**Kick-off: wooden two-wheel balance robot kit**

A consumer brand that sells craft and science kits to schools wants a wooden, radio-controlled balance robot that children of ten and over build themselves. It will be made under contract, 20,000 kits a year, and packed as loose pieces. The builder gets finished electronics and may not need glue, solder or any tool too big for the box.

**What it does**
- It rolls on two wheels, forward and back. Steering is not needed.
- It stands upright by itself, also when switched off, and must not fall over when it starts, stops or reverses.
- It does at least 0.2 m/s on a level floor and climbs a 5° ramp.
- It runs at 3 V from replaceable household cells, for at least 4 hours of play.
- A hand-held remote works it in the 27 MHz toy band from 5 m away.

**Limits**
- Robot: at most 125 mm wide, 110 mm front to back and 145 mm high; an aerial may reach 250 mm. At most 160 g ready to run.
- Remote: at most 90 x 50 x 25 mm without its aerial.

**Handling**
- Use is indoors, on desks and smooth floors.
- A child may press on either unit with 20 N.
- Both must survive a fall from a 0.75 m table.

**Safety**
- EN 71-1 and EN 62115 apply. Cells must be out of reach without a tool, and no wire may end in a bare point.

Processes and suppliers are open.

## Design

**What the brief asks of the physics**

The robot must stand with the power off, so its balance cannot depend on electronics. A 130 g robot on 95 mm wheels needs 0.13 kg x 9.81 x 0.0475 m x sin 5° = 5.3 mN m at the axle to climb the ramp. The other load cases are a 20 N hand, which in the middle puts 10 N on each wheel, and the fall from the table.

**1. Let gravity do the balancing**

A gyro with two fast motors would balance, but falls over when switched off. A body that hangs from the axle stands by itself. The motor then pushes against the body's weight, so this weight sets the greatest pull.

Two AA cells weigh 46 g and lie 32.3 mm under the axle: 0.046 x 9.81 x 32.3 = 14.6 mN m. The rest of the body lies partly above and partly below the axle and roughly cancels. On the 5° ramp the body leans arcsin(5.3/14.6) = 21°. AAA cells weigh half as much and, even with the robot 23 g lighter, would make it lean about 37°, so the robot gets AA.

**2. Fit the body inside the wheel circle**

The body's outer lower corners lie 24.5 mm forward and back and 39.5 mm below the axle, which is a radius of 46.5 mm. The wheel's is 47.5 mm, so these corners swing past the floor with 1.0 mm to spare.

The cell cover is 64.2 mm long and lies across the robot. This sets the 65 mm inside width. Over the wheels' outer faces the robot is 110 mm wide.

**3. One slow motor on one axle**

Without steering, one axle can drive both wheels. An N20 gear motor at 3 V turns 110 rpm unloaded. Coupled 1:1, it would run at 0.55 m/s and swing the body further at each start. A 17:34 spur stage halves that to 55 rpm, or 0.27 m/s unloaded.

- Needed: 5.3 mN m on the ramp.
- Given: 12 mN m from the motor x 2 x 0.9 = 21.6 mN m running.
- Stalled: 45 x 2 x 0.9 = 81 mN m, far more than the body can react. If the wheels are held, the body swings over.

**4. Keep the gears out of the plywood's tolerances**

Plywood slots need 0.15 mm of play, as much as the gears' whole backlash. If separate plates carried the motor and the axle, the mesh would depend on several such joints. One acetal saddle therefore holds both axle bearings and the motor. Its left cheek contains the motor's pilot and the bearing beside it, 12.85 mm apart.

The 2 mm steel axle runs dry in 2.2 mm bores, 45 mm apart. With 10 N on a wheel, the bending stress is 10 N x 31.2 mm / 0.785 mm³ = 397 MPa. Steel hardened to 35 HRC bears well over twice that. The 3.5 mm holes in the sides stay clear of the axle until a hand or a knock bends it.

The collars allow 0.3 mm of end float each way. Behind them, the gear's boss and the axle's flange stop it at 0.4 mm.

**5. A wooden joint that a child can screw**

Glue is ruled out, and nuts in every corner would be fiddly. Each screwed joint between plates is a tab through a slot, with a 1.5 mm slit in the tab. A 2.3 mm tapping screw enters the slit edge-on. The tab is 0.3 mm shorter than the 2.5 mm plate is thick, so the screw's flange clamps the slotted plate.

Chest and back panels tie the sides together. Two lower panels have ears in notches of the sides and link these to the shelf. The saddle stands on the shelf and the cells hang below it.

**6. A remote thin enough for a small hand**

The case is 78 x 44 x 16 mm, or 21.2 mm thick over button caps and screw heads. Two AAA cells lie beside the switches in 11 mm of inside height. AA cells are 4 mm thicker each and would make the case 44 + 2 x 4 = 52 mm wide, over the limit. The builder therefore has to buy two sizes of cell.

**7. Processes for 20,000 kits**

| Family | Process | What it asks |
|---|---|---|
| 23 plates of 17 shapes, 2.5 mm plywood | laser | flat outlines, through cuts only |
| Hubs, gear and saddle in acetal; pinion in PA6 | injection moulding | thin even walls, draft, short press lands |
| Cell cover in PP; collars and button caps in HDPE | injection moulding | draft, rounded edges |
| Axle, 23MnB4 | cold heading, knurling, hardening | a small flange, thin ends |
| Two aerials, stainless 304 | wire bending | one 0.7 mm wire with eye, spring and end loop |
| Two boards, FR4 | etched and soldered | finished before packing |

Bought parts are the gear motor, rocker switch, cell holder, contacts, push switches, plugs and sockets, spacers, standoffs and fasteners.

**8. Keep the cells' plug out of the wrong socket**

Motor, cells, rocker and receiver all ride on the body, so no lead crosses a turning joint. The plugs of motor, cells and rocker have 3, 4 and 2 ways, and the cells' plug enters no other socket. The rocker cuts all power.

**Assembly**

1. Press the gear on the axle, against the flange.
2. Bolt saddle and cell holder to the shelf. Screw in the motor, push on the pinion and slide in the axle from the left.
3. Snap the rocker into the chest panel. Bolt the aerial to the receiver, and the receiver to the back panel.
4. Build the head on the top plate.
5. Close the sides over shelf, chest and back. Add the lower panels.
6. Plug in the leads and lower the top over the aerial.
7. Push on the collars, screw the hubs to the wheels and press them on the axle.
8. Fit the cells and their cover.
9. Build the remote.

Service is by two screws at the robot's cell cover and two at the remote's lid.

**Check against the brief**

| Target | Verdict |
|---|---|
| Robot 125 x 110 x 145 mm | met: 110 x 95 x 129 mm |
| Aerial to 250 mm | met: about 210 mm |
| 160 g | met by estimate: 130 g with cells |
| Remote 90 x 50 x 25 mm | met: 78 x 44 x 21.2 mm |
| Upright when off | met: the cells hang under the axle |
| No fall on start, stop or reversal | to be tested; I estimate swings of 40°, and 80° on a sudden reversal |
| 0.2 m/s | met by calculation: on fresh cells about 0.22 m/s even at the body's full reaction, which steady rolling on a level floor never needs; four hours of free rolling take 4 h x 60 mA = 240 mAh of 2,000 and leave alkaline cells above 2.6 V, which still give 0.27 x 2.6 / 3 = 0.23 m/s; below 2.2 V the robot is slower than 0.2 m/s, and the cells are due for a change |
| 5° ramp | met by calculation at steady speed, at 21° of lean; a start on the ramp is to be tested |
| 3 V, 4 hours | met: 2,000 mAh / 300 mA = 6.7 h even if always stalled |
| Radio at 5 m | to be tested |
| 20 N hand | to be tested; with the hand in the middle, the axle holds by calculation |
| Fall from 0.75 m | open: flat on its wheels the robot lands with 0.13 x 9.81 x 0.75 = 0.96 J, and the axle takes at most about (1,000 MPa)² x 324 mm³ / (8 x 205,000 MPa) = 0.2 J before it stays bent; a thicker axle or wheels that give must be worked out, then both units are to be tested |
| No glue or solder, small tools | met with a PH0 driver and a 4 mm socket; pressing on the gear and each hub takes an estimated 80 N, to be tried with children |
| Cells behind a tool, no bare wire points | met for the robot's cells and both aerials: screwed cover, looped ends; missed for the remote's cells once its lid screws have worn their threads |
| EN 71-1 and EN 62115 | to be tested |
| 20,000 a year | not shown yet: moulding and heading suit it, but the laser must cut 20,000 x 23 = 460,000 plates, and its hours are still to be worked out with the supplier |

**Trade-offs I accept**

- The robot nods at every start and stop.
- With 1.0 mm under the swinging corners, it may brush a rug.

**Open points**

- The remote's lid screws cut their thread in plywood, which wears with each change of cells, until a child can pull the lid off by hand. Before any kit is released they must become machine screws in metal threads fixed to the case, which the model below doesn't have yet. The cells leave 13 mm between them on the middle line; how to fix the threads there, through the transmitter, so that they neither turn nor come loose is still to be worked out.
- All remotes send on the same frequency, so two sets in one room disturb each other, as they would in a class. The sets need separate channels and receivers that tell these apart, unless the buyer settles for one set per room; that question is still to be put.

design.py (build123d, millimetres) builds the pieces and their assembly, and ends with product, the parts list, where each made piece names the folder of its shop programs. Its other words: bodies: what moves as one, the first standing still; joins: how the copies of a body hold; joints: a tree, each at 0 in the pose drawn; holds_by: the pair that keeps a setting, or hand, or load; flexible: thin and springy; stops: copies that meet at the end of a range; couples: gears, screws, belts and cables; rolls: how it runs on the floor; rocks: how it rocks; cables: drawn only; order: each copy with the way it comes from, and how far; show: about six seconds of the product at work; along: threaded on before the wire is fixed; beside: lies by the product; yearly: how many are made in a year; spec: the ratings, loads, sizes and flows of such a product; drives: what moves each axis; tolerances: datums, sizes and fits that matter, by piece. Part 1 of 2:

FILE: design.py
"""Radio-controlled a plywood pendulum body between two wheels on one axle, and its remote."""
from math import acos, copysign, cos, pi, radians, sin, tan

from build123d import *


# Plywood and its joint: a tab in a slot, with a slit in the tab that takes a screw edge-on
T = 2.5
PLAY, LEAD_IN = 0.15, 0.3
TAB = T - 0.3  # short of the outer face, so that the screw's head clamps the slotted plate
WIDE_TAB, NARROW_TAB = 10, 8
SLIT_W, TIP_ROOM = 1.5, 0.5
PILOT = 1.8  # the least that the laser cuts in this sheet
CORNER, SMALL_CORNER = 2, 1

# Flanged tapping screws
SCREW_D, SCREW_PITCH, SCREW_CLEAR = 2.3, 0.9, 2.5
FLANGE_D, FLANGE_H, PAN_D, PAN_H, PAN_R = 5.2, 0.5, 3.8, 1.6, 0.8
SHORT, CASE_SCREW, LONG = 4, 5, 7  # lengths

# M2 bolts (ISO 7045) and nylon-insert nuts for what lies flat on a plate; 3.2 or more of each bolt stands out for its nut
BOLT_D, BOLT_PITCH, BOLT_CLEAR = 2, 0.4, 2.4
NUT_FLATS, NUT_H, NUT_TOP = 4, 1.6, 2.2
NUT_FLANGE_D, NUT_FLANGE_T = 5, 0.6  # of the nuts on the antennas' eyes
SHORT_BOLT, HOLDER_BOLT, RX_BOLT = 5, 8, 10

# Wheels and axle
WHEEL_D, TRACK = 95, 110
WINDOW_D, WINDOW_R = 29.5, 24.5
WHEEL_TURN = (53, 80)
AXLE_Z = WHEEL_D / 2
HUB_FLOOR = 1  # ends the hub's bore, and stops it on the axle's end
AXLE_D, AXLE_L = 2, TRACK - 2 * (T + HUB_FLOOR)
AXLE_END_D, AXLE_END_L, AXLE_STEP_L = 1.8, 2.4, 0.2  # the hubs' knurls stay under the bores that pass over them
AXLE_FLANGE_D = 3.2  # stops the gear, and bears on the saddle
AXLE_HOLE = 3.5  # in the sides, which bear on the axle only when a hand or a knock bends it
LAND_L, LAND_GRIP, GUIDE_BORE = 2, 0.04, 2.05  # gear and hubs grip a knurl by a short land, which about 80 N seats; the rest of the bore guides
SOFT_BORE = 1.9  # of the collars
COLLAR_D, COLLAR_L, END_FLOAT = 5, 4, 0.6
HUB_TEETH, HUB_SCREW_R = 42, 6
GEAR_T, BOSS_D, SEAT_L = 2, 6, 6
WEB_T, HUB_RIM, GEAR_RIM, ROOT_R = 1.5, 1.4, 2.2, 0.35
DRAFT = 1

# Body
INSIDE = 65
COLLAR_X = INSIDE / 2 + T + END_FLOAT / 2 + COLLAR_L
HALF_DEPTH, BOTTOM_Z, SHOULDER_Z, TOP_Z = 24.5, 8, 32.5, 70
LEAN = 16.5
PANEL_H, PANEL_MID = 38.5, 19.75  # measured up the slope from the shoulder
LUG_L, LUG_H = 16, 3
SKIRT_H, EAR_H, EAR_Z = 24, 5.5, 19.75
TOP_W, TOP_D = 75, 26
ANTENNA_HOLE, ANTENNA_X, ANTENNA_Y = 6.3, 28, 7
SHELF_Z = 22.6
SHELF_W, SHELF_ARMS = 34, (50, 14)

# Neck and head; the head's sizes start at the middle of its floor
NECK_X, NECK_W = 7, 19.5
HEAD_Y, HEAD_Z, HEAD_TILT = -2.5, 100.3, 9
HEAD_W, HEAD_H, HEAD_PLATE_D = 39.5, 25, 23
HEAD_RIM, CROWN_Y, NAPE_Y, NAPE_H = 2, 10, 23, 7.5

# Spur stage, 2 : 1, from the gear motor to the axle
MODULE, PRESSURE_ANGLE, ADDENDUM, DEDENDUM, BACKLASH = 0.5, 20, 1, 1.4, 0.15
PINION_TEETH, GEAR_TEETH = 17, 34
PINION_L, PINION_GRIP = 6, 0.1
PINION_LAND, PINION_TOLERANCE = 1, 0.035  # the land stays tight when the nylon swells, and is short, to spare the motor's gearbox
BEARING_PLAY = 0.2
CENTRES = MODULE * (PINION_TEETH + GEAR_TEETH) / 2 + BEARING_PLAY / 2  # with the play closed, the teeth still have their whole backlash
GEAR_FLOAT = 0.4  # each way: the gear's boss meets the side, the axle's flange the saddle
GEAR_X = SEAT_L + GEAR_FLOAT - INSIDE / 2

# N20 gear motor, screwed by its face to the saddle
CAN_D, CAN_FLATS, GEARBOX_L, MOTOR_L, END_CAP_L = 12, 10, 9, 24, 1.2
NOSE_D, NOSE_L, SHAFT_D, SHAFT_FLAT, SHAFT_L, FLAT_L = 4, 0.7, 3, 2.5, 10, 8
MOTOR_SCREW_D, MOTOR_SCREW_PITCH, MOTOR_SCREW, MOTOR_SCREW_CLEAR, MOTOR_SCREW_Y, MOTOR_TAP_L = 1.6, 0.35, 4, 1.8, 4.5, 2.5
MOTOR_TAG_Y, MOTOR_TAG_L = 4, 2.5
MOTOR_SWING = 20  # forward of plumb, against the weight of the receiver, so that the body hangs upright
MOTOR_Y, MOTOR_Z = -CENTRES * sin(radians(MOTOR_SWING)), AXLE_Z - CENTRES * cos(radians(MOTOR_SWING))

# Saddle on the shelf: two cheeks with the axle's bearings; the left one carries the motor
SADDLE_Z = SHELF_Z + T
BEARING_Z, SEAT_Z = AXLE_Z - SADDLE_Z, MOTOR_Z - SADDLE_Z
CHEEK_X, CHEEK_T, BEARING_R, PILOT_PLAY = 21.5, 2.2, 3.1, 0.05
FOOT_T, FOOT_W, ARM_W = 1.2, 11, 4.6
MOTOR_CHEEK_Y, MOTOR_LAND_W = (-12.7, 6.2), 3
GUSSET_L, GUSSET_H, GUSSET_INSET = 9, 15, 1.6  # they leave room for the motor, and for a socket on the nut
CHEEK_LEAN = tan(radians(0.6))
POSTS = [(way * 11.5, -way * 19.5) for way in (-1, 1)]  # their spigots locate the saddle in the shelf, and take the cover's screws
POST_H, POST_BORE = 6.2, 1.75
AXLE_FLANGE_L = -GEAR_X - CHEEK_X - CHEEK_T - GEAR_FLOAT

# Holder for two AA cells (IEC LR6)
HOLDER_L, HOLDER_W, HOLDER_H, HOLDER_WALL, HOLDER_FLOOR = 58, 32, 14.5, 1.3, 1
HOLDER_LIP, HOLDER_BOLT_X = 10.2, 17.5
CELL_D, CELL_L, CELL_NUB, CELL_Y = 14.3, 50.3, 5.1, 7.65
CELL_Z = HOLDER_H - CELL_D / 2
BAY_D, BAY_WINDOW = 14.6, (24, 7)
STUD_H, RIVET_D, RIVET_OUT = 0.6, 2, 0.6
HOLDER_END = HOLDER_L / 2 - HOLDER_WALL
CELL_SPRING_L = 2 * HOLDER_END - CELL_L - STUD_H  # fitted; 8 when free

# Screwed cover over the robot's cells and the holder's terminals
COVER_ROOM, COVER_DEPTH, COVER_WALL, COVER_R = (62.4, 32.8), HOLDER_H + 0.1, 0.9, 1.5
COVER_EAR_W, COVER_EAR_T = 7, 1.2
COVER_SCREW_D, COVER_SCREW = 2.2, 9.5

# KCD11 rocker switch and its panel cut-out
BEZEL, BEZEL_T = (15, 10.5), 1.5
CUT_OUT, SWITCH_DEPTH = (13.5, 8.6), 9.5
ROCKER_L, ROCKER_W, ROCKER_THROW = 10.6, 7, 22
ROCKER_HEEL, SWITCH_TAG_X, SWITCH_TAG_L = (4.7, -2), 2.5, 4.5

# Boards, with JST PH sockets and plugs
BOARD_T, BOARD_R, BOARD_HOLE = 1, 1.5, 2.2
SPACER_D = 5
RX_SIZE, RX_X, RX_Y, RX_SPACER = (51, 26), 6, -5, 3  # place on the inside of the back panel
RX_HOLES, RX_EYE = [(15.5, -9.5), (-22, 9.5)], (ANTENNA_X - RX_X, -9)
RX_SOCKETS = {"Cell": (13.5, 4), "Motor": (2.5, 3), "Switch": (-7, 2)}  # place and ways: the cells' plug is the widest, and enters no other socket
SOCKET_END, SOCKET_L, SOCKET_H, SOCKET_PITCH = 1.95, 7.6, 4.8, 2
PLUG_END, PLUG_H, PLUG_IN, PLUG_OUT, PLUG_GRIP = 1.35, 3.4, 4.8, 2, 0.06
LEAD_D = 1.1

# Whip antenna: eye, close-wound spring, whip and safety loop in one wire
WIRE_D, EYE_R, EYE_ANGLE, KINK_R, EYE_LEG = 0.7, 1.6, 290, 0.8, 4.2
COIL_R, COIL_PITCH, COIL_TURNS, COIL_LEG = 1.9, 0.75, 28, 2.6
WHIP_BEND_R, WHIP_L, LOOP_R = 10, 141, 1.9  # the remote's whip, straight; the same one serves the robot
COIL_L = COIL_TURNS * COIL_PITCH
WIRE_START = Rot(0, 0, -EYE_ANGLE) * Pos(EYE_R, 0) * Rot(0, 0, 90)  # X along the wire, Y toward the next bend
FOOT_MOVES = [("BEND", EYE_ANGLE - 180, EYE_R), ("BEND", 180, EYE_R), ("FEED", EYE_LEG), ("BEND", 90, KINK_R), ("TURN", 90)]
WHIP_MOVES = [
    ("TURN", 90), ("BEND", 90, KINK_R), ("FEED", COIL_LEG), ("TURN", 90), ("BEND", LEAN, WHIP_BEND_R), ("FEED", WHIP_L),
    ("TURN", 90), ("BEND", 90, KINK_R), ("TURN", 90), ("BEND", 135, KINK_R), ("BEND", 180, LOOP_R), ("BEND", 100, LOOP_R),
]

# Remote; its sizes start at the middle of the underside of its base
REMOTE_L, REMOTE_W = 78, 44
WALL_H = 11
WALL_X, WALL_Y, SIDE_TAB, END_TAB = 18.3, 35.75, 21, 17.5
TAB_GRIP = 0.1  # on the length of the walls' tabs in the base; the lid has play, and comes off for the cells
BUTTON_Y, BUTTON_HOLE, SCREW_WINDOW, SCREW_WINDOW_Y = 7.75, 12, 7.5, 19
CAP_D, CAP_H, CAP_R = 11, 7.4, 0.7
BRIM_D, BRIM_T = 13, 0.8  # keeps the cap captive, 0.5 clear of the lid
CAP_WALL, CAP_GRIP, CAP_SOCKET_D, STEM_BORE = 1.1, 3, 5.4, 3.4
TACT_W, TACT_H, STEM_D, STEM_TOP, STROKE = 6, 3.5, 3.5, 7, 0.3  # 6 x 6 x 7 tactile switch
REMOTE_AT, REMOTE_TURN, REMOTE_TIP = (95, -62), -33, 22

# Transmitter, on two standoffs, with a bay at each side for an AAA cell (IEC LR03): the case has no room for AA
TX_SIZE, STANDOFF_L, STANDOFF_FLATS = (33.5, 68), 8, 4
TX_POSTS = [(0, way * SCREW_WINDOW_Y) for way in (1, -1)]
TX_BUTTONS = [(0, way * BUTTON_Y) for way in (1, -1)]
TX_EYE, REMOTE_ANTENNA_TURN = (14, 27.8), 3
AAA_D, AAA_L, AAA_NUB, AAA_X = 10.3, 44.3, 3.7, 11.65
CONTACT_W, CONTACT_H, CONTACT_T, CONTACT_STUD = 8, 7.5, 0.4, 1.9
CONTACT_SPRING_L = 5  # fitted; 8 when free
STUD_LEGS, SPRING_LEGS = 2.54, 4.6  # pitch of the solder legs: neither kind of contact enters the other's holes
CONTACT_SPAN, CONTACT_INSET = AAA_L + CONTACT_STUD + CONTACT_SPRING_L, 1.8
SPINE_W, BAY_Y = 12.6, -6
NOTCH_PLAY = 0.4  # all round the antenna's spring, in the far end

ON = (Align.CENTER, Align.CENTER, Align.MIN)
UNDER = (Align.CENTER, Align.CENTER, Align.MAX)
SIDES = (-1, 1)


# ---------------------------------------------------------------- shared sketches
def slot(length, play=PLAY):
    """The opening for a tab, lying along X."""
    with BuildSketch() as sketch:
        Rectangle(length + play, T + PLAY)
    return sketch.sketch


def tab(width):
    """A tab that stands on the X axis, with a lead-in at each corner."""
    with BuildSketch() as sketch:
        Rectangle(width, TAB, align=(Align.CENTER, Align.MIN))
        chamfer(sketch.vertices().group_by(Axis.Y)[-1], LEAD_IN)
    return sketch.sketch


def slit(screw=LONG):
    """The screw's slit in such a tab."""
    with BuildSketch() as sketch:
        with Locations((0, T)):
            Rectangle(SLIT_W, screw + TIP_ROOM, align=(Align.CENTER, Align.MAX))
    return sketch.sketch


def edge_pair(distance, angle=0):
    """Two opposite edges of a plate, each with its Y pointing outward."""
    return [Rot(0, 0, angle + turn) * Pos(0, distance / 2) for turn in (0, 180)]


def tabbed_plate(width, height, tab_width, screwed=True):
    """A plate with a tab at its left and its right end."""
    with BuildSketch() as sketch:
        Rectangle(width, height)
        with Locations(*edge_pair(width, 90)):
            add(tab(tab_width))
            if screwed:
                add(slit(), mode=Mode.SUBTRACT)
    return sketch.sketch


def involute_teeth(teeth):
    """A spur gear's outline, with a tooth on +X."""
    pitch_r, alpha = MODULE * teeth / 2, radians(PRESSURE_ANGLE)
    base_r = pitch_r * cos(alpha)
    tip_r, root_r = pitch_r + MODULE * ADDENDUM, pitch_r - MODULE * DEDENDUM
    thickness = MODULE * pi / 2 - BACKLASH / 2

    def flank(r):
        roll = acos(min(base_r / r, 1))
        return thickness / (2 * pitch_r) + tan(alpha) - alpha - tan(roll) + roll

    def polar(r, angle):
        return r * cos(angle), r * sin(angle)

    radii = [root_r + (tip_r - root_r) * k / 4 for k in range(5)]
    step = 2 * pi / teeth
    with BuildSketch() as sketch:
        with BuildLine():
            for middle in (k * step for k in range(teeth)):
                rising = [polar(r, middle - flank(r)) for r in radii]
                falling = [polar(r, middle + flank(r)) for r in reversed(radii)]
                Spline(rising)
                ThreePointArc(rising[-1], polar(tip_r, middle), falling[0])
                Spline(falling)
                ThreePointArc(falling[-1], polar(root_r, middle + step / 2), polar(root_r, middle + step - flank(root_r)))
        make_face()
    return sketch.sketch


def stepped(*steps):
    """Half section of a bore or a shaft about Z, through steps of (diameter, z)."""
    with BuildSketch(Plane.XZ) as sketch:
        Polygon((0, steps[0][1]), *[(d / 2, z) for d, z in steps], (0, steps[-1][1]), align=None)
    return sketch.sketch


def mouth(bore, z):
    """The two steps of a lead-in at the top of a bore."""
    return (bore, z - LEAD_IN), (bore + 2 * LEAD_IN, z)


def d_section(grip=0):
    """The motor's shaft, with its flat toward +Y."""
    with BuildSketch() as sketch:
        Circle((SHAFT_D - grip) / 2)
        with Locations((0, SHAFT_FLAT - SHAFT_D / 2 - grip / 2)):
            Rectangle(SHAFT_D, SHAFT_D, align=(Align.CENTER, Align.MIN), mode=Mode.SUBTRACT)
    return sketch.sketch


# ---------------------------------------------------------------- plywood: the robot
def make_wheel():
    """The hub's screws go through its whole thickness and end flush."""
    with BuildPart() as wheel:
        with BuildSketch():
            Circle(WHEEL_D / 2)
            with PolarLocations(WINDOW_R, 4):
                Circle(WINDOW_D / 2, mode=Mode.SUBTRACT)
            with PolarLocations(HUB_SCREW_R, 2):
                Circle(PILOT / 2, mode=Mode.SUBTRACT)
        extrude(amount=T)
    return wheel.part


def make_body_side():
    """Built round the axle's hole."""
    bottom, shoulder, top = (z - AXLE_Z for z in (BOTTOM_Z, SHOULDER_Z, TOP_Z))
    half_top = HALF_DEPTH - (top - shoulder) * tan(radians(LEAN))
    slope = Pos(HALF_DEPTH, shoulder) * Rot(0, 0, LEAN) * Pos(0, PANEL_MID)
    with BuildPart() as side:
        with BuildSketch() as outline:
            Polygon((0, bottom), (HALF_DEPTH, bottom), (HALF_DEPTH, shoulder), (half_top, top), (0, top), align=None)
            with Locations(slope):
                RectangleRounded(2 * LUG_H, LUG_L, SMALL_CORNER)
            with Locations(slope * Pos(-T / 2, 0)):
                add(slot(WIDE_TAB), rotation=90, mode=Mode.SUBTRACT)
            with Locations((HALF_DEPTH, EAR_Z - AXLE_Z)):
                Rectangle(2 * T, EAR_H + PLAY, mode=Mode.SUBTRACT)
            mirror(outline.sketch, about=Plane.YZ)
            with Locations((0, top)):
                add(tab(NARROW_TAB))
                add(slit(), mode=Mode.SUBTRACT)
            Circle(AXLE_HOLE / 2, mode=Mode.SUBTRACT)
        extrude(amount=T)
    return side.part


def make_body_top():
    with BuildPart() as top:
        with BuildSketch():
            RectangleRounded(TOP_W, TOP_D, CORNER)
            with GridLocations(INSIDE + T, 0, 2, 1):
                add(slot(NARROW_TAB), rotation=90, mode=Mode.SUBTRACT)
            with GridLocations(2 * NECK_X, 0, 2, 1):  # for the neck's tabs
                add(slot(WIDE_TAB), rotation=90, mode=Mode.SUBTRACT)
            with Locations((ANTENNA_X, ANTENNA_Y)):
                Circle(ANTENNA_HOLE / 2, mode=Mode.SUBTRACT)
        extrude(amount=T)
    return top.part


def make_chest_panel():
    with BuildPart() as panel:
        with BuildSketch():
            add(tabbed_plate(INSIDE, PANEL_H, WIDE_TAB))
            Rectangle(*CUT_OUT, mode=Mode.SUBTRACT)
        extrude(amount=T)
    return panel.part


def make_back_panel():
    """Its upper face is the inner one and carries the receiver"""
    with BuildPart() as panel:
        with BuildSketch():
            add(tabbed_plate(INSIDE, PANEL_H, WIDE_TAB))
            with Locations((RX_X, RX_Y)), Locations(*RX_HOLES):
                Circle(BOLT_CLEAR / 2, mode=Mode.SUBTRACT)
        extrude(amount=T)
    return panel.part


def make_lower_panel():
    """Built on the middle of its lower edge. Its ears hang the shelf in the notches of the sides."""
    with BuildPart() as panel:
        with BuildSketch():
            Rectangle(INSIDE - PLAY, SKIRT_H, align=(Align.CENTER, Align.MIN))
            with Locations((0, EAR_Z - BOTTOM_Z)):
                Rectangle(INSIDE + 2 * T, EAR_H)
            with Locations((0, SHELF_Z + T / 2 - BOTTOM_Z)):
                add(slot(WIDE_TAB), mode=Mode.SUBTRACT)
        extrude(amount=T)
    return panel.part


def make_shelf():
    """Carries the saddle on top and the cells underneath."""
    depth = 2 * (HALF_DEPTH - T)
    with BuildPart() as shelf:
        with BuildSketch():
            RectangleRounded(SHELF_W, depth, SMALL_CORNER)
            RectangleRounded(*SHELF_ARMS, CORNER)
            with Locations(*edge_pair(depth)):
                add(tab(WIDE_TAB))
                add(slit(), mode=Mode.SUBTRACT)
            with GridLocations(2 * HOLDER_BOLT_X, 0, 2, 1):  # for holder and saddle
                Circle(BOLT_CLEAR / 2, mode=Mode.SUBTRACT)
            for x, y in POSTS:  # notches for the saddle's spigots
                SlotCenterPoint((x, copysign(depth / 2, y)), (x, y), ARM_W + PLAY, mode=Mode.SUBTRACT)
        extrude(amount=T)
    return shelf.part


def make_neck_plate():
    """Built on the middle of its foot."""
    crown = Pos(HEAD_Y, HEAD_Z - TOP_Z - T) * Rot(0, 0, -HEAD_TILT)
    back, front = ((crown * Pos(way * NECK_W / 2, 0)).position for way in (1, -1))
    with BuildPart() as neck:
        with BuildSketch():
            Polygon((-NECK_W / 2, 0), (NECK_W / 2, 0), (back.X, back.Y), (front.X, front.Y), align=None)
            with Locations(Rot(0, 0, 180), crown):
                add(tab(WIDE_TAB))
                add(slit(), mode=Mode.SUBTRACT)
        extrude(amount=T)
    return neck.part


def make_head_side():
    face_y = -HEAD_PLATE_D / 2 - T / 2
    front, low, high = face_y - T / 2 - HEAD_RIM, -HEAD_RIM, HEAD_H + HEAD_RIM
    with BuildPart() as side:
        with BuildSketch() as outline:
            Polygon((front, low), (NAPE_Y, low), (NAPE_Y, NAPE_H), (CROWN_Y, high), (front, high), align=None)
            fillet(outline.vertices(), CORNER)
            with Locations((0, T / 2), (0, HEAD_H - T / 2)):
                add(slot(NARROW_TAB), mode=Mode.SUBTRACT)
            with Locations((face_y, HEAD_H / 2)):
                add(slot(NARROW_TAB), rotation=90, mode=Mode.SUBTRACT)
        extrude(amount=T)
    return side.part


def make_head_top():
    with BuildPart() as plate:
        extrude(tabbed_plate(HEAD_W, HEAD_PLATE_D, NARROW_TAB), T)
    return plate.part


def make_head_floor():
    with BuildPart() as plate:
        with BuildSketch():
            add(tabbed_plate(HEAD_W, HEAD_PLATE_D, NARROW_TAB))
            with GridLocations(2 * NECK_X, 0, 2, 1):  # for the neck's tabs
                add(slot(WIDE_TAB), rotation=90, mode=Mode.SUBTRACT)
        extrude(amount=T)
    return plate.part


def make_face_plate():
    with BuildPart() as plate:
        extrude(tabbed_plate(HEAD_W, HEAD_H, NARROW_TAB, screwed=False), T)
    return plate.part


# ---------------------------------------------------------------- plywood: the remote
def remote_cover(play):
    with BuildSketch() as sketch:
        RectangleRounded(REMOTE_W, REMOTE_L, CORNER)
        with GridLocations(2 * WALL_X, 0, 2, 1):
            add(slot(SIDE_TAB, play), rotation=90, mode=Mode.SUBTRACT)
        with GridLocations(0, 2 * WALL_Y, 1, 2):
            add(slot(END_TAB, play), mode=Mode.SUBTRACT)
    return sketch.sketch


def remote_wall(length, tab_width, screwed):
    with BuildSketch() as sketch:
        Rectangle(length, WALL_H)
        with Locations(*edge_pair(WALL_H)):
            add(tab(tab_width))
            if screwed:
                add(slit(CASE_SCREW), mode=Mode.SUBTRACT)
    return sketch.sketch


def make_remote_lid():
    with BuildPart() as lid:
        with BuildSketch():
            add(remote_cover(PLAY))
            with GridLocations(0, 2 * BUTTON_Y, 1, 2):
                Circle(BUTTON_HOLE / 2, mode=Mode.SUBTRACT)
            with Locations(TX_POSTS[0]):
                Circle(SCREW_WINDOW / 2, mode=Mode.SUBTRACT)
        extrude(amount=T)
    return lid.part


def make_remote_base():
    with BuildPart() as base:
        with BuildSketch():
            add(remote_cover(-TAB_GRIP))
            with Locations(*TX_POSTS):  # for the transmitter's standoffs
                Circle(BOLT_CLEAR / 2, mode=Mode.SUBTRACT)
        extrude(amount=T)
    return base.part


def make_remote_side():
    with BuildPart() as wall:
        extrude(remote_wall(2 * WALL_Y - T, SIDE_TAB, screwed=False), T)
    return wall.part


def make_remote_near_end():
    with BuildPart() as wall:
        extrude(remote_wall(2 * WALL_X + T, END_TAB, screwed=True), T)
    return wall.part


def make_remote_far_end():
    spring = (TX_ANTENNA * Pos(EYE_R - KINK_R, WALL_Y - TX_EYE[1], WIRE_D / 2 + COIL_R)).position
    with BuildPart() as wall:
        with BuildSketch():
            add(remote_wall(2 * WALL_X + T, END_TAB, screwed=True))
            # Open notch for the antenna's spring
            SlotCenterPoint((spring.X, WALL_H / 2), (spring.X, spring.Z + STANDOFF_L - WALL_H / 2), 2 * (COIL_R + NOTCH_PLAY) + COIL_PITCH, mode=Mode.SUBTRACT)
        extrude(amount=T)
    return wall.part


# ---------------------------------------------------------------- mouldings
def spur_wheel(teeth, rim):
    """A toothed rim on a thinner web, with a boss for the axle."""
    with BuildPart() as wheel:
        extrude(involute_teeth(teeth), GEAR_T)
        with BuildSketch(Plane.XY.offset(GEAR_T)):
            Circle(MODULE * teeth / 2 - rim)
        extrude(amount=WEB_T - GEAR_T, taper=DRAFT, mode=Mode.SUBTRACT)
        with BuildSketch(Plane.XY.offset(WEB_T)):
            Circle(BOSS_D / 2)
        extrude(amount=SEAT_L - WEB_T, taper=DRAFT)
        fillet(wheel.faces().filter_by(Plane.XY).sort_by(Axis.Z)[1].edges(), ROOT_R)
    return wheel.part


def make_hub():
    """Pressed on the axle's knurled end, down to the floor of its bore; the wheel is screwed to its flat face."""
    land, top = AXLE_END_D - LAND_GRIP, HUB_FLOOR + LAND_L
    with BuildPart() as hub:
        add(spur_wheel(HUB_TEETH, HUB_RIM))
        revolve(stepped((land, HUB_FLOOR), (land, top), (GUIDE_BORE, top + LEAD_IN), *mouth(GUIDE_BORE, SEAT_L)), Axis.Z, mode=Mode.SUBTRACT)
        with PolarLocations(HUB_SCREW_R, 2):
            Hole(SCREW_CLEAR / 2)
    return hub.part


def make_gear():
    """Pressed on a knurl of the axle, with its flat face against the flange"""
    land, top = AXLE_D - LAND_GRIP, LEAD_IN + LAND_L
    with BuildPart() as gear:
        add(spur_wheel(GEAR_TEETH, GEAR_RIM))
        revolve(stepped((land + 2 * LEAD_IN, 0), (land, LEAD_IN), (land, top), (GUIDE_BORE, top + LEAD_IN), (GUIDE_BORE, SEAT_L)), Axis.Z, mode=Mode.SUBTRACT)
    return gear.part


def make_pinion():
    """Driven by the flat of the motor's shaft, and pushed on flush with its end, which a land grips"""
    with BuildPart() as pinion:
        extrude(involute_teeth(PINION_TEETH), PINION_L)
        for z, grip in ((0, PINION_GRIP), (PINION_LAND, PINION_GRIP), (PINION_LAND + LEAD_IN, 0), (PINION_L, 0)):
            with BuildSketch(Plane.XY.offset(z)):
                add(d_section(grip))
        loft(ruled=True, mode=Mode.SUBTRACT)
        chamfer(pinion.faces().sort_by(Axis.Z)[-1].inner_wires()[0].edges(), LEAD_IN)
    return pinion.part


def make_collar():
    with BuildPart() as collar:
        with BuildSketch():
            Circle(COLLAR_D / 2)
        extrude(amount=COLLAR_L, taper=DRAFT)
        fillet(collar.edges().sort_by(Axis.Z)[-1], LEAD_IN)
        revolve(stepped((SOFT_BORE, 0), *mouth(SOFT_BORE, COLLAR_L)), Axis.Z, mode=Mode.SUBTRACT)
    return collar.part


def cheek(way, outline):
    """An upright of the saddle: its outline runs from the foot up to the bearing, and its faces lean in."""
    top = BEARING_Z + BEARING_R
    square = SEAT_Z - CAN_FLATS / 2 if way < 0 else BEARING_Z  # where the inner face crosses CHEEK_X
    inner, outer = (lambda z: CHEEK_X + CHEEK_LEAN * (z - square)), (lambda z: CHEEK_X + CHEEK_T + CHEEK_LEAN * (BEARING_Z - z))
    with BuildPart() as upright:
        with BuildSketch(Plane.YZ):
            Polygon(*outline, (BEARING_R, BEARING_Z), (-BEARING_R, BEARING_Z), align=None)
            with Locations((0, BEARING_Z)):
                Circle(BEARING_R)
        extrude(amount=way * INSIDE / 2)
        with BuildSketch(Plane.XZ):
            Polygon(*[(way * face(z), z) for face, z in ((inner, 0), (outer, 0), (outer, top), (inner, top))], align=None)
        extrude(amount=HALF_DEPTH, both=True, mode=Mode.INTERSECT)
    return upright.part


def make_motor_saddle():
    """Hangs the body on the axle and carries the motor: its pilot and the bearing beside it lie in one cheek, which sets the gears' centres"""
    front, back = MOTOR_CHEEK_Y
    with BuildPart() as saddle:
        with BuildSketch():
            Rectangle(2 * CHEEK_X + CHEEK_T, FOOT_W - 1)
            with Locations((-CHEEK_X - CHEEK_T / 2, (front + back) / 2)):
                Rectangle(GUSSET_L + CHEEK_T, back - front - 1, align=(Align.MIN, Align.CENTER))
            SlotCenterPoint((0, 0), POSTS[0], ARM_W - 0.5)
        extrude(amount=FOOT_T)
        add(cheek(-1, [(front + 1, SEAT_Z + CAN_FLATS / 2), (front, 0), (back, 0), (back - 1, SEAT_Z + CAN_FLATS / 2)]))
        add(cheek(1, [(-FOOT_W / 2, 0), (FOOT_W / 2, 0)]))
        with BuildSketch(Plane.YZ.offset(-CHEEK_X)):  # two lands without draft seat the motor square
            with Locations((MOTOR_Y, SEAT_Z)), GridLocations(2 * MOTOR_SCREW_Y, 0, 2, 1):
                Rectangle(MOTOR_LAND_W, CAN_FLATS)
        extrude(amount=-CHEEK_T / 2)
        for y in (front + GUSSET_INSET, back - GUSSET_INSET):
            with BuildSketch():
                with Locations((-CHEEK_X - CHEEK_T / 2, y)):
                    Rectangle(GUSSET_L, FOOT_T, align=(Align.MIN, Align.CENTER))
            with BuildSketch(Plane.XY.offset(GUSSET_H)):
                with Locations((-CHEEK_X - CHEEK_T / 2, y)):
                    Rectangle(CHEEK_T / 2 + LEAD_IN, FOOT_T - LEAD_IN, align=(Align.MIN, Align.CENTER))
            loft()
        for height in (POST_H, -T):
            with BuildSketch():
                with Locations(*POSTS):
                    Circle(ARM_W / 2)
            extrude(amount=height, taper=DRAFT)
        chamfer(saddle.edges().group_by(Axis.Z)[0], LEAD_IN)
        with Locations(*POSTS):
            Hole(POST_BORE / 2)
        with GridLocations(2 * HOLDER_BOLT_X, 0, 2, 1):
            Hole(BOLT_CLEAR / 2)
        with Locations((0, 0, BEARING_Z)):
            Cylinder((AXLE_D + BEARING_PLAY) / 2, INSIDE, rotation=(0, 90, 0), mode=Mode.SUBTRACT)
        extrude(motor_seat_holes(), -2 * CHEEK_T, mode=Mode.SUBTRACT)
    return saddle.part


def motor_seat_holes():
    """The pilot for the motor's nose, and a hole for each of its screws."""
    with BuildSketch(Plane.YZ.offset(-CHEEK_X)) as sketch:
        with Locations((MOTOR_Y, SEAT_Z)):
            Circle((NOSE_D + PILOT_PLAY) / 2)
            with GridLocations(2 * MOTOR_SCREW_Y, 0, 2, 1):
                Circle(MOTOR_SCREW_CLEAR / 2)
    return sketch.sketch


def cover_block(wall):
    """The room for the holder and its leads, grown by a wall."""
    with BuildPart() as block:
        with BuildSketch():
            RectangleRounded(COVER_ROOM[0] + 2 * wall, COVER_ROOM[1] + 2 * wall, COVER_R + wall)
        extrude(amount=COVER_DEPTH + wall, taper=DRAFT)
        fillet(block.faces().sort_by(Axis.Z)[-1].edges(), LEAD_IN + wall)
    return block.part


def make_cell_cover():
    """Keeps the cells in when the robot lands, and shuts in the holder's terminals; built on its rim"""
    ears = [(x, -y) for x, y in POSTS]
    with BuildPart() as cover:
        add(cover_block(COVER_WALL))
        with BuildSketch():
            with Locations(*[(x, y - copysign(1, y)) for x, y in ears]):
                RectangleRounded(COVER_EAR_W, ARM_W + 2, SMALL_CORNER)
        extrude(amount=COVER_EAR_T)
        add(cover_block(0), mode=Mode.SUBTRACT)
        with Locations(*ears):
            Hole(BOLT_CLEAR / 2)
    return cover.part


def make_button_cap():
    roof = CAP_H - CAP_WALL
    with BuildPart() as cap:
        with BuildSketch():
            Circle(CAP_D / 2)
        extrude(amount=CAP_H, taper=DRAFT)
        fillet(cap.edges().sort_by(Axis.Z)[-1], CAP_R)
        Cylinder(BRIM_D / 2, BRIM_T, align=ON)
        with BuildSketch():
            Circle(CAP_D / 2 - CAP_WALL)
        extrude(amount=roof, taper=DRAFT, mode=Mode.SUBTRACT)
        with BuildSketch(Plane.XY.offset(roof)):  # socket for the switch's stem
            Circle(CAP_SOCKET_D / 2)
        extrude(amount=-CAP_GRIP, taper=DRAFT)
        fillet(cap.faces().filter_by(Plane.XY).sort_by(Axis.Z)[-2].edges(), ROOT_R)
        with Locations((0, 0, roof)):
            Cylinder(STEM_BORE / 2, CAP_GRIP, align=UNDER, mode=Mode.SUBTRACT)
        chamfer(cap.edges().filter_by(GeomType.CIRCLE).filter_by(lambda e: abs(e.radius - STEM_BORE / 2) < 1e-3).sort_by(Axis.Z)[0], LEAD_IN)
    return cap.part


# ---------------------------------------------------------------- wire
def axle_steps():
    """Diameter and place along the axle, from its left end to its right."""
    tip, shoulder = AXLE_L / 2, AXLE_L / 2 - AXLE_END_L
    end = [(AXLE_D, shoulder - AXLE_STEP_L), (AXLE_END_D, shoulder), (AXLE_END_D, tip - LEAD_IN), (AXLE_END_D - LEAD_IN, tip)]
    flange = [(AXLE_D, GEAR_X), (AXLE_FLANGE_D, GEAR_X), (AXLE_FLANGE_D, GEAR_X + AXLE_FLANGE_L), (AXLE_D, GEAR_X + AXLE_FLANGE_L)]
    return [*[(d, -z) for d, z in reversed(end)], *flange, *end]


def make_axle():
    with BuildPart() as axle:
        revolve(stepped(*axle_steps()), Axis.Z)
    return axle.part


def bent_wire(start, moves):
    """The wire that a row of feeds, turns and bends gives, and the place where it ends."""
    at = start
    with BuildPart() as wire:
        with BuildLine():
            for word, *sizes in moves:
                if word == "TURN":
                    end = at * Rot(sizes[0], 0, 0)
                elif word == "FEED":
                    end = at * Pos(sizes[0], 0)
                    Line(at.position, end.position)
                else:
                    angle, radius = sizes
                    middle, end = (at * Pos(0, radius) * Rot(0, 0, part * angle) * Pos(0, -radius) for part in (0.5, 1))
                    ThreePointArc(at.position, middle.position, end.position)
                at = end
        with BuildSketch(Plane(start * Rot(0, 90, 0))):
            Circle(WIRE_D / 2)
        sweep()
    return wire.part, at


def make_antenna():
    """Built round its eye; the whip runs along +Y."""
    foot, coil = bent_wire(WIRE_START, FOOT_MOVES)
    whip, _ = bent_wire(coil * Pos(0, 0, COIL_L), WHIP_MOVES)
    with BuildPart() as antenna:
        with BuildSketch(Plane(coil * Pos(0, COIL_R, COIL_L / 2))):
            Circle(COIL_R + COIL_PITCH / 2)
            Circle(COIL_R - COIL_PITCH / 2, mode=Mode.SUBTRACT)
        extrude(amount=(COIL_L + COIL_PITCH) / 2, both=True)
        add([foot, whip])
    return antenna.part


# ---------------------------------------------------------------- boards
def make_receiver():
    with BuildPart() as board:
        with BuildSketch():
            RectangleRounded(*RX_SIZE, BOARD_R)
            with Locations(*RX_HOLES, RX_EYE):
                Circle(BOARD_HOLE / 2, mode=Mode.SUBTRACT)
        extrude(amount=BOARD_T)
    return board.part


def make_transmitter():
    with BuildPart() as board:
        with BuildSketch() as outline:
            Rectangle(*TX_SIZE)
            with Locations(*[(way * TX_SIZE[0] / 2, BAY_Y) for way in SIDES]):
                Rectangle(TX_SIZE[0] - SPINE_W, CONTACT_SPAN - 2 * CONTACT_INSET, mode=Mode.SUBTRACT)
            fillet(outline.vertices(), SMALL_CORNER)
            with Locations(*TX_POSTS, TX_EYE):
                Circle(BOARD_HOLE / 2, mode=Mode.SUBTRACT)
        extrude(amount=BOARD_T)
    return board.part


# ---------------------------------------------------------------- bought parts
def cross_recess(top):
    """PH0"""
    with BuildPart() as recess:
        for plane in (Plane.XZ, Plane.YZ):
            with BuildSketch(plane):
                Polygon((-1.2, top), (-0.4, 0.4), (0.4, 0.4), (1.2, top), align=None)
            extrude(amount=0.25, both=True)
    return recess.part


def make_screw(length):
    with BuildPart() as screw:
        Cylinder(PAN_D / 2, PAN_H, align=ON)
        fillet(screw.edges().sort_by(Axis.Z)[-1], PAN_R)
        Cylinder(FLANGE_D / 2, FLANGE_H, align=ON)
        Cylinder(SCREW_D / 2, length, align=UNDER)
        chamfer(screw.edges().sort_by(Axis.Z)[0], 0.6)
        add(cross_recess(PAN_H), mode=Mode.SUBTRACT)
    return screw.part


def make_bolt(length, d=BOLT_D):
    head = 0.8 * d
    with BuildPart() as bolt:
        Cylinder(d, head, align=ON)
        fillet(bolt.edges().sort_by(Axis.Z)[-1], 0.45 * d)
        Cylinder(d / 2, length, align=UNDER)
        chamfer(bolt.edges().sort_by(Axis.Z)[0], d / 8)
        add(cross_recess(head), mode=Mode.SUBTRACT)
    return bolt.part


def make_cover_screw():
    head_d, head_h, point = 4.2, 1.8, 0.8 * COVER_SCREW_D
    with BuildPart() as screw:
        revolve(stepped((0.4, -COVER_SCREW), (COVER_SCREW_D, point - COVER_SCREW), (COVER_SCREW_D, 0), (head_d, 0), (head_d, head_h)), Axis.Z)
        fillet(screw.faces().sort_by(Axis.Z)[-1].edges(), 0.8)
        add(cross_recess(head_h), mode=Mode.SUBTRACT)
    return screw.part


def make_lock_nut():
    with BuildPart() as nut:
        with BuildSketch():
            RegularPolygon(NUT_FLATS / 2, 6, major_radius=False)
        extrude(amount=NUT_H)
        Cylinder(NUT_FLATS / 2 - 0.1, NUT_TOP, align=ON)
        fillet(nut.edges().sort_by(Axis.Z)[-1], 0.3)
        Hole(BOLT_D / 2)
    return nut.part


def make_flange_nut():
    with BuildPart() as nut:
        Cylinder(NUT_FLANGE_D / 2, NUT_FLANGE_T, align=ON)
        with Locations((0, 0, NUT_FLANGE_T)):
            add(make_lock_nut())
        Hole(BOLT_D / 2)
    return nut.part


def make_spacer():
    with BuildPart() as spacer:
        Cylinder(SPACER_D / 2, RX_SPACER, align=ON)
        Hole(BOARD_HOLE / 2)
    return spacer.part


def make_standoff():
    with BuildPart() as standoff:
        with BuildSketch():
            RegularPolygon(STANDOFF_FLATS / 2, 6, major_radius=False)
        extrude(amount=STANDOFF_L)
        Hole(BOLT_D / 2)
    return standoff.part


def can_section(x):
    with BuildSketch(Plane.YZ.offset(x)) as sketch:
        Circle(CAN_D / 2)
        Rectangle(CAN_D, CAN_FLATS, mode=Mode.INTERSECT)
    return sketch.sketch


def make_motor():
    """Gearbox and can; the front face lies at x = 0 and the shaft points to -X."""
    with BuildPart() as motor:
        with BuildSketch(Plane.YZ):
            RectangleRounded(CAN_D, CAN_FLATS, 0.5)
        extrude(amount=GEARBOX_L)
        extrude(can_section(GEARBOX_L), MOTOR_L - GEARBOX_L - END_CAP_L)
        with Locations(Plane.YZ):
            Cylinder(NOSE_D / 2, NOSE_L, align=UNDER)
            Cylinder(SHAFT_D / 2 + 0.02, 2 * GEARBOX_L, mode=Mode.SUBTRACT)
            with GridLocations(2 * MOTOR_SCREW_Y, 0, 2, 1):
                Cylinder(MOTOR_SCREW_D / 2, MOTOR_TAP_L, align=ON, mode=Mode.SUBTRACT)
    return motor.part


def make_motor_cap():
    with BuildPart() as cap:
        extrude(can_section(MOTOR_L - END_CAP_L), END_CAP_L)
    return cap.part


def make_motor_shaft():
    with BuildPart() as shaft:
        with BuildSketch(Plane.YZ.offset(-SHAFT_L)):
            add(d_section())
        extrude(amount=FLAT_L)
        with BuildSketch(Plane.YZ.offset(FLAT_L - SHAFT_L)):
            Circle(SHAFT_D / 2)
        extrude(amount=SHAFT_L - FLAT_L + GEARBOX_L)
    return shaft.part


def make_solder_tag(width, length):
    with BuildPart() as tag:
        Box(0.4, width, length, align=ON)
        fillet(tag.edges().filter_by(Axis.X).group_by(Axis.Z)[-1], 0.5)
    return tag.part


def make_holder():
    """Lips along both troughs snap over the cells."""
    with BuildPart() as holder:
        Box(HOLDER_L, HOLDER_W, HOLDER_H, align=ON)
        fillet(holder.edges().filter_by(Axis.Z), 1)
        with Locations((0, 0, HOLDER_LIP)):
            Box(2 * HOLDER_END, HOLDER_W, HOLDER_H, align=ON, mode=Mode.SUBTRACT)
        with GridLocations(0, 2 * CELL_Y, 1, 2):
            Box(*BAY_WINDOW, HOLDER_H, mode=Mode.SUBTRACT)
            with Locations((0, 0, HOLDER_H - BAY_D / 2)):
                Cylinder(BAY_D / 2, 2 * HOLDER_END, rotation=(0, 90, 0), mode=Mode.SUBTRACT)
        with Locations((0, 0, CELL_Z)), GridLocations(HOLDER_L, 2 * CELL_Y, 2, 2):
            Cylinder(RIVET_D / 2, 2 * HOLDER_WALL, rotation=(0, 90, 0), mode=Mode.SUBTRACT)
        with Locations((0, 0, HOLDER_FLOOR)), GridLocations(2 * HOLDER_BOLT_X, 0, 2, 1):
            Box(2 * (HOLDER_END - HOLDER_BOLT_X), 2 * CELL_Y, HOLDER_H, align=ON, mode=Mode.SUBTRACT)
            Hole(BOLT_CLEAR / 2)
    return holder.part


def cell_spring(foot):
    with BuildSketch(Plane.XZ) as sketch:
        Polygon((2.9, foot), (3.5, foot), (2.4, CELL_SPRING_L), (1.8, CELL_SPRING_L), align=None)
    return sketch.sketch


def eyelet():
    """Rivets a contact to the holder's end wall, whose inner face lies at z = 0."""
    with BuildPart() as rivet:
        Cylinder(RIVET_D / 2, HOLDER_WALL, align=UNDER)
        with Locations((0, 0, -HOLDER_WALL)):
            Cylinder(2, RIVET_OUT, align=UNDER)
    return rivet.part


def make_holder_plus():
    with BuildPart() as contact:
        Cylinder(2.5, STUD_H, align=ON)
        add(eyelet())
    return contact.part


def make_holder_minus():
    with BuildPart() as contact:
        Cylinder(3.5, 0.3, align=ON)
        revolve(cell_spring(0.3), Axis.Z)
        add(eyelet())
    return contact.part


def make_holder_link():
    """Puts the cells in series: a spring for the one, a stud for the other."""
    with BuildPart() as link:
        with BuildSketch():
            with Locations((0, CELL_Y)):
                SlotCenterToCenter(2 * CELL_Y, 7, rotation=90)
        extrude(amount=0.3)
        revolve(cell_spring(0.3), Axis.Z)
        with Locations((0, 2 * CELL_Y)):
            Cylinder(2.5, STUD_H, align=ON)
        with Locations((0, 0), (0, 2 * CELL_Y)):
            add(eyelet())
    return link.part


def make_cell(d, length, nub):
    with BuildPart() as cell:
        Cylinder(d / 2, length - 1.2, align=ON)
        chamfer(cell.edges().filter_by(GeomType.CIRCLE), 0.4)
        Cylinder(nub / 2, length, align=ON)
    return cell.part


def contact_plate():
    """Built on the axis of its AAA cell, with its back at z = 0; its upper edge stands on the board's underside."""
    with BuildPart() as plate:
        with Locations((0, STANDOFF_L - AAA_D / 2)):
            Box(CONTACT_W, CONTACT_H, CONTACT_T, align=(Align.CENTER, Align.MAX, Align.MIN))
        fillet(plate.edges().filter_by(Axis.Z).group_by(Axis.Y)[0], SMALL_CORNER)
    return plate.part


def make_stud_contact():
    with BuildPart() as contact:
        add(contact_plate())
        revolve(stepped((5, CONTACT_T), (3, CONTACT_STUD)), Axis.Z)
    return contact.part


def make_spring_contact():
    with BuildPart() as contact:
        add(contact_plate())
        with BuildSketch(Plane.XZ):
            Polygon((2.2, CONTACT_T), (2.7, CONTACT_T), (1.9, CONTACT_SPRING_L), (1.4, CONTACT_SPRING_L), align=None)
        revolve(axis=Axis.Z)
    return contact.part


def make_switch_case():
    """The panel's face lies at z = 0; a barb at each end snaps behind the panel."""
    half = (CUT_OUT[0] - PLAY) / 2
    heel = Rot(0, ROCKER_THROW / 2, 0) * Pos(ROCKER_HEEL[0], 0, ROCKER_HEEL[1])
    with BuildPart() as case:
        Box(*BEZEL, BEZEL_T, align=ON)
        chamfer(case.faces().sort_by(Axis.Z)[-1].edges(), 0.5)
        Box(2 * half, CUT_OUT[1] - PLAY, SWITCH_DEPTH, align=UNDER)
        with BuildSketch(Plane.XZ):
            Polygon((-half - 0.5, -T), (-half, -T - 3), (half, -T - 3), (half + 0.5, -T), align=None)
        extrude(amount=2, both=True)
        with Locations((0, 0, heel.position.Z)):
            Box(ROCKER_L + 0.4, ROCKER_W + 0.2, SWITCH_DEPTH, align=ON, mode=Mode.SUBTRACT)
        Cylinder(0.85, CUT_OUT[1], rotation=(90, 0, 0), mode=Mode.SUBTRACT)
    return case.part


def make_rocker():
    """Built on its pivot, in mid throw."""
    half, (heel_x, heel_z) = ROCKER_L / 2, ROCKER_HEEL
    with BuildPart() as rocker:
        with BuildSketch(Plane.XZ):
            with BuildLine():
                Polyline((-half + 0.4, 3.2), (-half, 0), (-heel_x, heel_z), (heel_x, heel_z), (half, 0), (half - 0.4, 3.2))
                ThreePointArc((half - 0.4, 3.2), (0, 2.4), (-half + 0.4, 3.2))
            make_face()
        extrude(amount=ROCKER_W / 2, both=True)
        Cylinder(0.8, CUT_OUT[1] - 0.4, rotation=(90, 0, 0))
    return rocker.part


def make_tact_switch():
    with BuildPart() as case:
        Box(TACT_W, TACT_W, TACT_H, align=ON)
        with Locations((0, 0, TACT_H - 0.5)):
            Hole(STEM_D / 2 + 0.04, 0.5 + STROKE)
            Cylinder(STEM_D / 2 + 0.5, 0.5 + STROKE + 0.5, align=UNDER, mode=Mode.SUBTRACT)
    return case.part


def make_tact_stem():
    with BuildPart() as stem:
        with Locations((0, 0, TACT_H - 0.5)):
            Cylinder(STEM_D / 2, STEM_TOP - TACT_H + 0.5, align=ON)
            Cylinder(STEM_D / 2 + 0.45, 1, align=UNDER)
    return stem.part


def make_socket(ways):
    """JST PH, side entry: the mouth lies at y = 0 and faces +Y, with a keyway in its roof."""
    span = (ways - 1) * SOCKET_PITCH
    with BuildPart() as socket:
        Box(span + 2 * SOCKET_END, SOCKET_L, SOCKET_H, align=(Align.CENTER, Align.MAX, Align.MIN))
        with Locations((0, 0, SOCKET_H / 2)):
            Box(span + 2 * PLUG_END, PLUG_IN, PLUG_H, align=(Align.CENTER, Align.MAX, Align.CENTER), mode=Mode.SUBTRACT)
            Box(span - 0.8, PLUG_IN, SOCKET_H, align=(Align.CENTER, Align.MAX, Align.MIN), mode=Mode.SUBTRACT)
    return socket.part


def make_plug(ways):
    """JST PHR, built where it sits in its socket."""
    span = (ways - 1) * SOCKET_PITCH
    with BuildPart() as plug:
        with Locations((0, 0, SOCKET_H / 2)):
            Box(span + 2 * PLUG_END + PLUG_GRIP, PLUG_IN, PLUG_H, align=(Align.CENTER, Align.MAX, Align.CENTER))
            Box(span - 1, PLUG_IN, SOCKET_H / 2, align=(Align.CENTER, Align.MAX, Align.MIN))
            Box(span + 2 * SOCKET_END, PLUG_OUT, PLUG_H + 1, align=(Align.CENTER, Align.MIN, Align.CENTER))
    return plug.part


# ---------------------------------------------------------------- places
ACROSS = Location(Plane.YZ)  # a plate that stands across the axle, thick toward +X
FLIP = Rot(0, 180, 0)
ABOUT = (Location(), Rot(0, 0, 180))  # front and back


def on_axle(x, turn=0, way=1):
    """Z along the axle, toward +X or -X."""
    return Pos(x, 0, AXLE_Z) * ACROSS * Rot(0, 0, turn) * (Location() if way > 0 else FLIP)


def end_screws(plate, width):
    """The screws in the two tabs of a tabbed plate."""
    return [plate * Pos(way * (width / 2 + T), 0, T / 2) * Rot(0, way * 90, 0) for way in SIDES]


CHEST = Pos(0, -HALF_DEPTH, SHOULDER_Z) * Rot(90 - LEAN, 0, 0) * Pos(0, PANEL_MID, -T)
BACK = ABOUT[1] * CHEST * Pos(0, 0, T) * FLIP
SWITCH = CHEST * Pos(0, 0, T)
LOWER = [turn * Pos(0, T - HALF_DEPTH, BOTTOM_Z) * Rot(90, 0, 0) for turn in ABOUT]
HEAD = Pos(0, HEAD_Y, HEAD_Z) * Rot(-HEAD_TILT, 0, 0)
HEAD_TOP = HEAD * Pos(0, 0, HEAD_H - T)
MOTOR = Pos(-CHEEK_X, MOTOR_Y, MOTOR_Z)
SADDLE = Pos(0, 0, SADDLE_Z)
HUBS = [on_axle(way * (TRACK / 2 - T), turn, -way) for way, turn in zip(SIDES, WHEEL_TURN)]

RX = BACK * Pos(RX_X, RX_Y, T + RX_SPACER)
REMOTE_Z = PAN_R + (WALL_Y + PAN_D / 2 - PAN_R) * sin(radians(REMOTE_TIP)) + (PAN_H - PAN_R) * cos(radians(REMOTE_TIP))
REMOTE = Pos(*REMOTE_AT, REMOTE_Z) * Rot(0, 0, REMOTE_TURN) * Rot(REMOTE_TIP, 0, 0)
TX = REMOTE * Pos(0, 0, T + STANDOFF_L)
HOLDER = Pos(0, 0, SHELF_Z) * Rot(180, 0, 0)
SOCKETS = {name: RX * Pos(x, RX_SIZE[1] / 2, BOARD_T) for name, (x, ways) in RX_SOCKETS.items()}
BUTTONS = [TX * Pos(*at, BOARD_T) for at in TX_BUTTONS]
TX_ANTENNA = Pos(*TX_EYE) * Rot(0, 0, REMOTE_ANTENNA_TURN) * FLIP
EYE_PADS = {"robot antenna": RX * Pos(*RX_EYE, BOARD_T), "remote antenna": TX * TX_ANTENNA}  # each eye is clamped on its board alone
MOTOR_TAGS = [MOTOR * Pos(MOTOR_L, way * MOTOR_TAG_Y) * Rot(0, 90, 0) * Rot(0, 0, 90) for way in SIDES]
SWITCH_TAGS = [SWITCH * Pos(way * SWITCH_TAG_X, 0, -SWITCH_DEPTH) * FLIP for way in SIDES]
PLUS_END, MINUS_END = (HOLDER * Pos(HOLDER_END, way * CELL_Y, CELL_Z) * Rot(0, -90, 0) for way in SIDES)
CELLS = [HOLDER * turn * Pos(CELL_SPRING_L - HOLDER_END, -CELL_Y, CELL_Z) * Rot(0, 90, 0) for turn in ABOUT]
BAYS = [REMOTE * Pos(0, BAY_Y, T + AAA_D / 2) * turn * Pos(AAA_X, 0) for turn in ABOUT]  # +Y toward the cell's plus
STUD_CONTACTS, SPRING_CONTACTS = ([bay * turn * Pos(0, CONTACT_SPAN / 2) * Rot(90, 0, 0) for bay in BAYS] for turn in ABOUT)

LONG_SCREWS = {
    "chest": end_screws(CHEST, INSIDE),
    "back": end_screws(BACK, INSIDE),
    "shelf": [panel * Pos(0, SHELF_Z + T / 2 - BOTTOM_Z, T) for panel in LOWER],
    "top": [Pos(way * (INSIDE + T) / 2, 0, TOP_Z + T) for way in SIDES],
    "neck foot": [Pos(way * NECK_X, 0, TOP_Z) * FLIP for way in SIDES],
    "neck crown": [HEAD * Pos(way * NECK_X, 0, T) for way in SIDES],
    "head floor": end_screws(HEAD, HEAD_W),
    "head top": end_screws(HEAD_TOP, HEAD_W),
}
SHORT_SCREWS = {
    "left hub": [HUBS[0] * Pos(way * HUB_SCREW_R, 0, WEB_T) for way in SIDES],
    "right hub": [HUBS[1] * Pos(way * HUB_SCREW_R, 0, WEB_T) for way in SIDES],
}
CASE_SCREWS = {
    "base": [REMOTE * Pos(0, way * WALL_Y) * FLIP for way in SIDES],
    "lid": [REMOTE * Pos(0, way * WALL_Y, WALL_H + 2 * T) for way in SIDES],
}
SHORT_BOLTS = {
    **{group: [pad * Pos(0, 0, -BOARD_T) * FLIP] for group, pad in EYE_PADS.items()},
    "standoffs": [REMOTE * Pos(*at) * FLIP for at in TX_POSTS],
    "transmitter": [TX * Pos(*at, BOARD_T) for at in TX_POSTS],
}
HOLDER_BOLTS = {"holder": [HOLDER * Pos(way * HOLDER_BOLT_X, 0, HOLDER_FLOOR) for way in SIDES]}
RX_BOLTS = {"receiver": [RX * Pos(*at, -RX_SPACER - T) * FLIP for at in RX_HOLES]}
MOTOR_SCREWS = {"motor": [MOTOR * Pos(-CHEEK_T - (BEARING_Z - SEAT_Z) * CHEEK_LEAN, way * MOTOR_SCREW_Y) * Rot(0, -90, 0) for way in SIDES]}
COVER_SCREWS = {"cover": [Pos(*at, SHELF_Z - COVER_EAR_T) * FLIP for at in POSTS]}
NUTS = {
    "holder": [SADDLE * Pos(way * HOLDER_BOLT_X, 0, FOOT_T) for way in SIDES],
    "receiver": [RX * Pos(*at, BOARD_T) for at in RX_HOLES],
}
FLANGE_NUTS = {group: [pad * Pos(0, 0, WIRE_D)] for group, pad in EYE_PADS.items()}


def places(screws):
    return [place for group in screws.values() for place in group]


if __name__ == "__main__":
    wheel, body_side, lower_panel, neck_plate, head_side = make_wheel(), make_body_side(), make_lower_panel(), make_neck_plate(), make_head_side()
    hub, collar, button_cap, antenna, remote_side = make_hub(), make_collar(), make_button_cap(), make_antenna(), make_remote_side()
    cell, remote_cell = make_cell(CELL_D, CELL_L, CELL_NUB), make_cell(AAA_D, AAA_L, AAA_NUB)
    stud_contact, spring_contact, tact_switch, tact_stem = make_stud_contact(), make_spring_contact(), make_tact_switch(), make_tact_stem()
    socket, plug = ({name: SOCKETS[name] * make(ways) for name, (x, ways) in RX_SOCKETS.items()} for make in (make_socket, make_plug))
    motor_tag, switch_tag = make_solder_tag(1.6, MOTOR_TAG_L), make_solder_tag(2.8, SWITCH_TAG_L)
    short_screw, case_screw, long_screw = (make_screw(length) for length in (SHORT, CASE_SCREW, LONG))
    short_bolt, holder_bolt, rx_bolt = (make_bolt(length) for length in (SHORT_BOLT, HOLDER_BOLT, RX_BOLT))
    motor_screw, cover_screw, lock_nut = make_bolt(MOTOR_SCREW, MOTOR_SCREW_D), make_cover_screw(), make_lock_nut()
    rx_spacer, flange_nut, standoff = make_spacer(), make_flange_nut(), make_standoff()
    assembly = Compound(children=[
        *[on_axle(way * INSIDE / 2, 0, way) * body_side for way in SIDES],  # Body side
        Pos(0, 0, TOP_Z) * make_body_top(),  # Body top-1
        CHEST * make_chest_panel(),  # Chest panel-1
        BACK * make_back_panel(),  # Back panel-1
        *[place * lower_panel for place in LOWER],  # Lower panel
        Pos(0, 0, SHELF_Z) * make_shelf(),  # Shelf-1
        *[Pos(way * NECK_X - T / 2, 0, TOP_Z + T) * ACROSS * neck_plate for way in SIDES],  # Neck plate
        *[HEAD * Pos(way * (HEAD_W + T) / 2 - T / 2, 0) * ACROSS * head_side for way in SIDES],  # Head side
        HEAD * make_head_floor(),  # Head floor-1
        HEAD_TOP * make_head_top(),  # Head top-1
        HEAD * Pos(0, -HEAD_PLATE_D / 2, HEAD_H / 2) * Rot(90, 0, 0) * make_face_plate(),  # Face plate-1
        on_axle(0) * make_axle(),  # Axle-1
        *[on_axle(way * COLLAR_X, 0, -way) * collar for way in SIDES],  # Collar
        *[place * hub for place in HUBS],  # Hub
        *[place * Pos(0, 0, -T) * wheel for place in HUBS],  # Wheel
        on_axle(GEAR_X, 180 / GEAR_TEETH - 90 - MOTOR_SWING, -1) * make_gear(),  # Gear-1
        MOTOR * Rot(-MOTOR_SWING, 0, 0) * Pos(-SHAFT_L, 0) * ACROSS * Rot(0, 0, 90) * make_pinion(),  # Pinion-1
        MOTOR * make_motor(),  # Motor-1
        MOTOR * make_motor_cap(),  # Motor cap-1
        MOTOR * Rot(90 - MOTOR_SWING, 0, 0) * make_motor_shaft(),  # Motor shaft-1
        *[place * motor_tag for place in MOTOR_TAGS],  # Motor tag
        SADDLE * make_motor_saddle(),  # Motor saddle-1
        SWITCH * make_switch_case(),  # Rocker switch-1
        SWITCH * Rot(0, -ROCKER_THROW / 2, 0) * make_rocker(),  # Rocker-1
        *[place * switch_tag for place in SWITCH_TAGS],  # Switch tag
        RX * make_receiver(),  # Receiver-1
        *[RX * Pos(*at, -RX_SPACER) * rx_spacer for at in RX_HOLES],  # Short spacer
        HOLDER * make_holder(),  # Cell holder-1
        PLUS_END * make_holder_plus(),  # Plus contact-1
        MINUS_END * make_holder_minus(),  # Minus contact-1
        HOLDER * Pos(-HOLDER_END, -CELL_Y, CELL_Z) * Rot(0, 90, 0) * make_holder_link(),  # Link contact-1
        *[place * cell for place in CELLS],  # Cell
        HOLDER * make_cell_cover(),  # Cell cover-1
        socket["Cell"],  # Cell socket-1
        socket["Motor"],  # Motor socket-1
        socket["Switch"],  # Switch socket-1
        plug["Cell"],  # Cell plug-1
        plug["Motor"],  # Motor plug-1
        plug["Switch"],  # Switch plug-1
        *[pad * Pos(0, 0, WIRE_D / 2) * antenna for pad in EYE_PADS.values()],  # Antenna
        REMOTE * make_remote_base(),  # Remote base-1
        REMOTE * Pos(0, 0, T + WALL_H) * make_remote_lid(),  # Remote lid-1
        *[REMOTE * Pos(way * WALL_X - T / 2, 0, T + WALL_H / 2) * ACROSS * remote_side for way in SIDES],  # Remote side
        REMOTE * Pos(0, T / 2 - WALL_Y, T + WALL_H / 2) * Rot(90, 0, 0) * make_remote_near_end(),  # Remote near end-1
        REMOTE * Pos(0, T / 2 + WALL_Y, T + WALL_H / 2) * Rot(90, 0, 0) * make_remote_far_end(),  # Remote far end-1
        TX * make_transmitter(),  # Transmitter-1
        *[REMOTE * Pos(*at, T) * standoff for at in TX_POSTS],  # Standoff
        *[place * stud_contact for place in STUD_CONTACTS],  # Stud contact
        *[place * spring_contact for place in SPRING_CONTACTS],  # Spring contact
        *[place * Pos(0, 0, CONTACT_SPRING_L) * remote_cell for place in SPRING_CONTACTS],  # Remote cell
        *[place * tact_switch for place in BUTTONS],  # Tactile switch
        *[place * tact_stem for place in BUTTONS],  # Switch stem
        *[place * Pos(0, 0, STEM_TOP + CAP_WALL - CAP_H) * button_cap for place in BUTTONS],  # Button cap
        *[place * long_screw for place in places(LONG_SCREWS)],  # Long screw
        *[place * short_screw for place in places(SHORT_SCREWS)],  # Short screw
        *[place * case_screw for place in places(CASE_SCREWS)],  # Case screw
        *[place * short_bolt for place in places(SHORT_BOLTS)],  # Short bolt
        *[place * rx_bolt for place in places(RX_BOLTS)],  # Receiver bolt
        *[place * holder_bolt for place in places(HOLDER_BOLTS)],  # Holder bolt
        *[place * motor_screw for place in places(MOTOR_SCREWS)],  # Motor screw
        *[place * cover_screw for place in places(COVER_SCREWS)],  # Cover screw
        *[place * flange_nut for place in places(FLANGE_NUTS)],  # Flange nut
        *[place * lock_nut for place in places(NUTS)],  # Lock nut
    ])


# ---------------------------------------------------------------- product
def point(place, *at):
    return [round(v, 3) for v in (place * Pos(*at)).position] if at else [round(v, 3) for v in place.position]


def heading(place, *along):
    return [round(v, 5) for v in ((place * Pos(*along)).position - place.position).normalized()]


def copies(piece, *numbers):
    return [f"{piece}-{n}" for n in numbers]
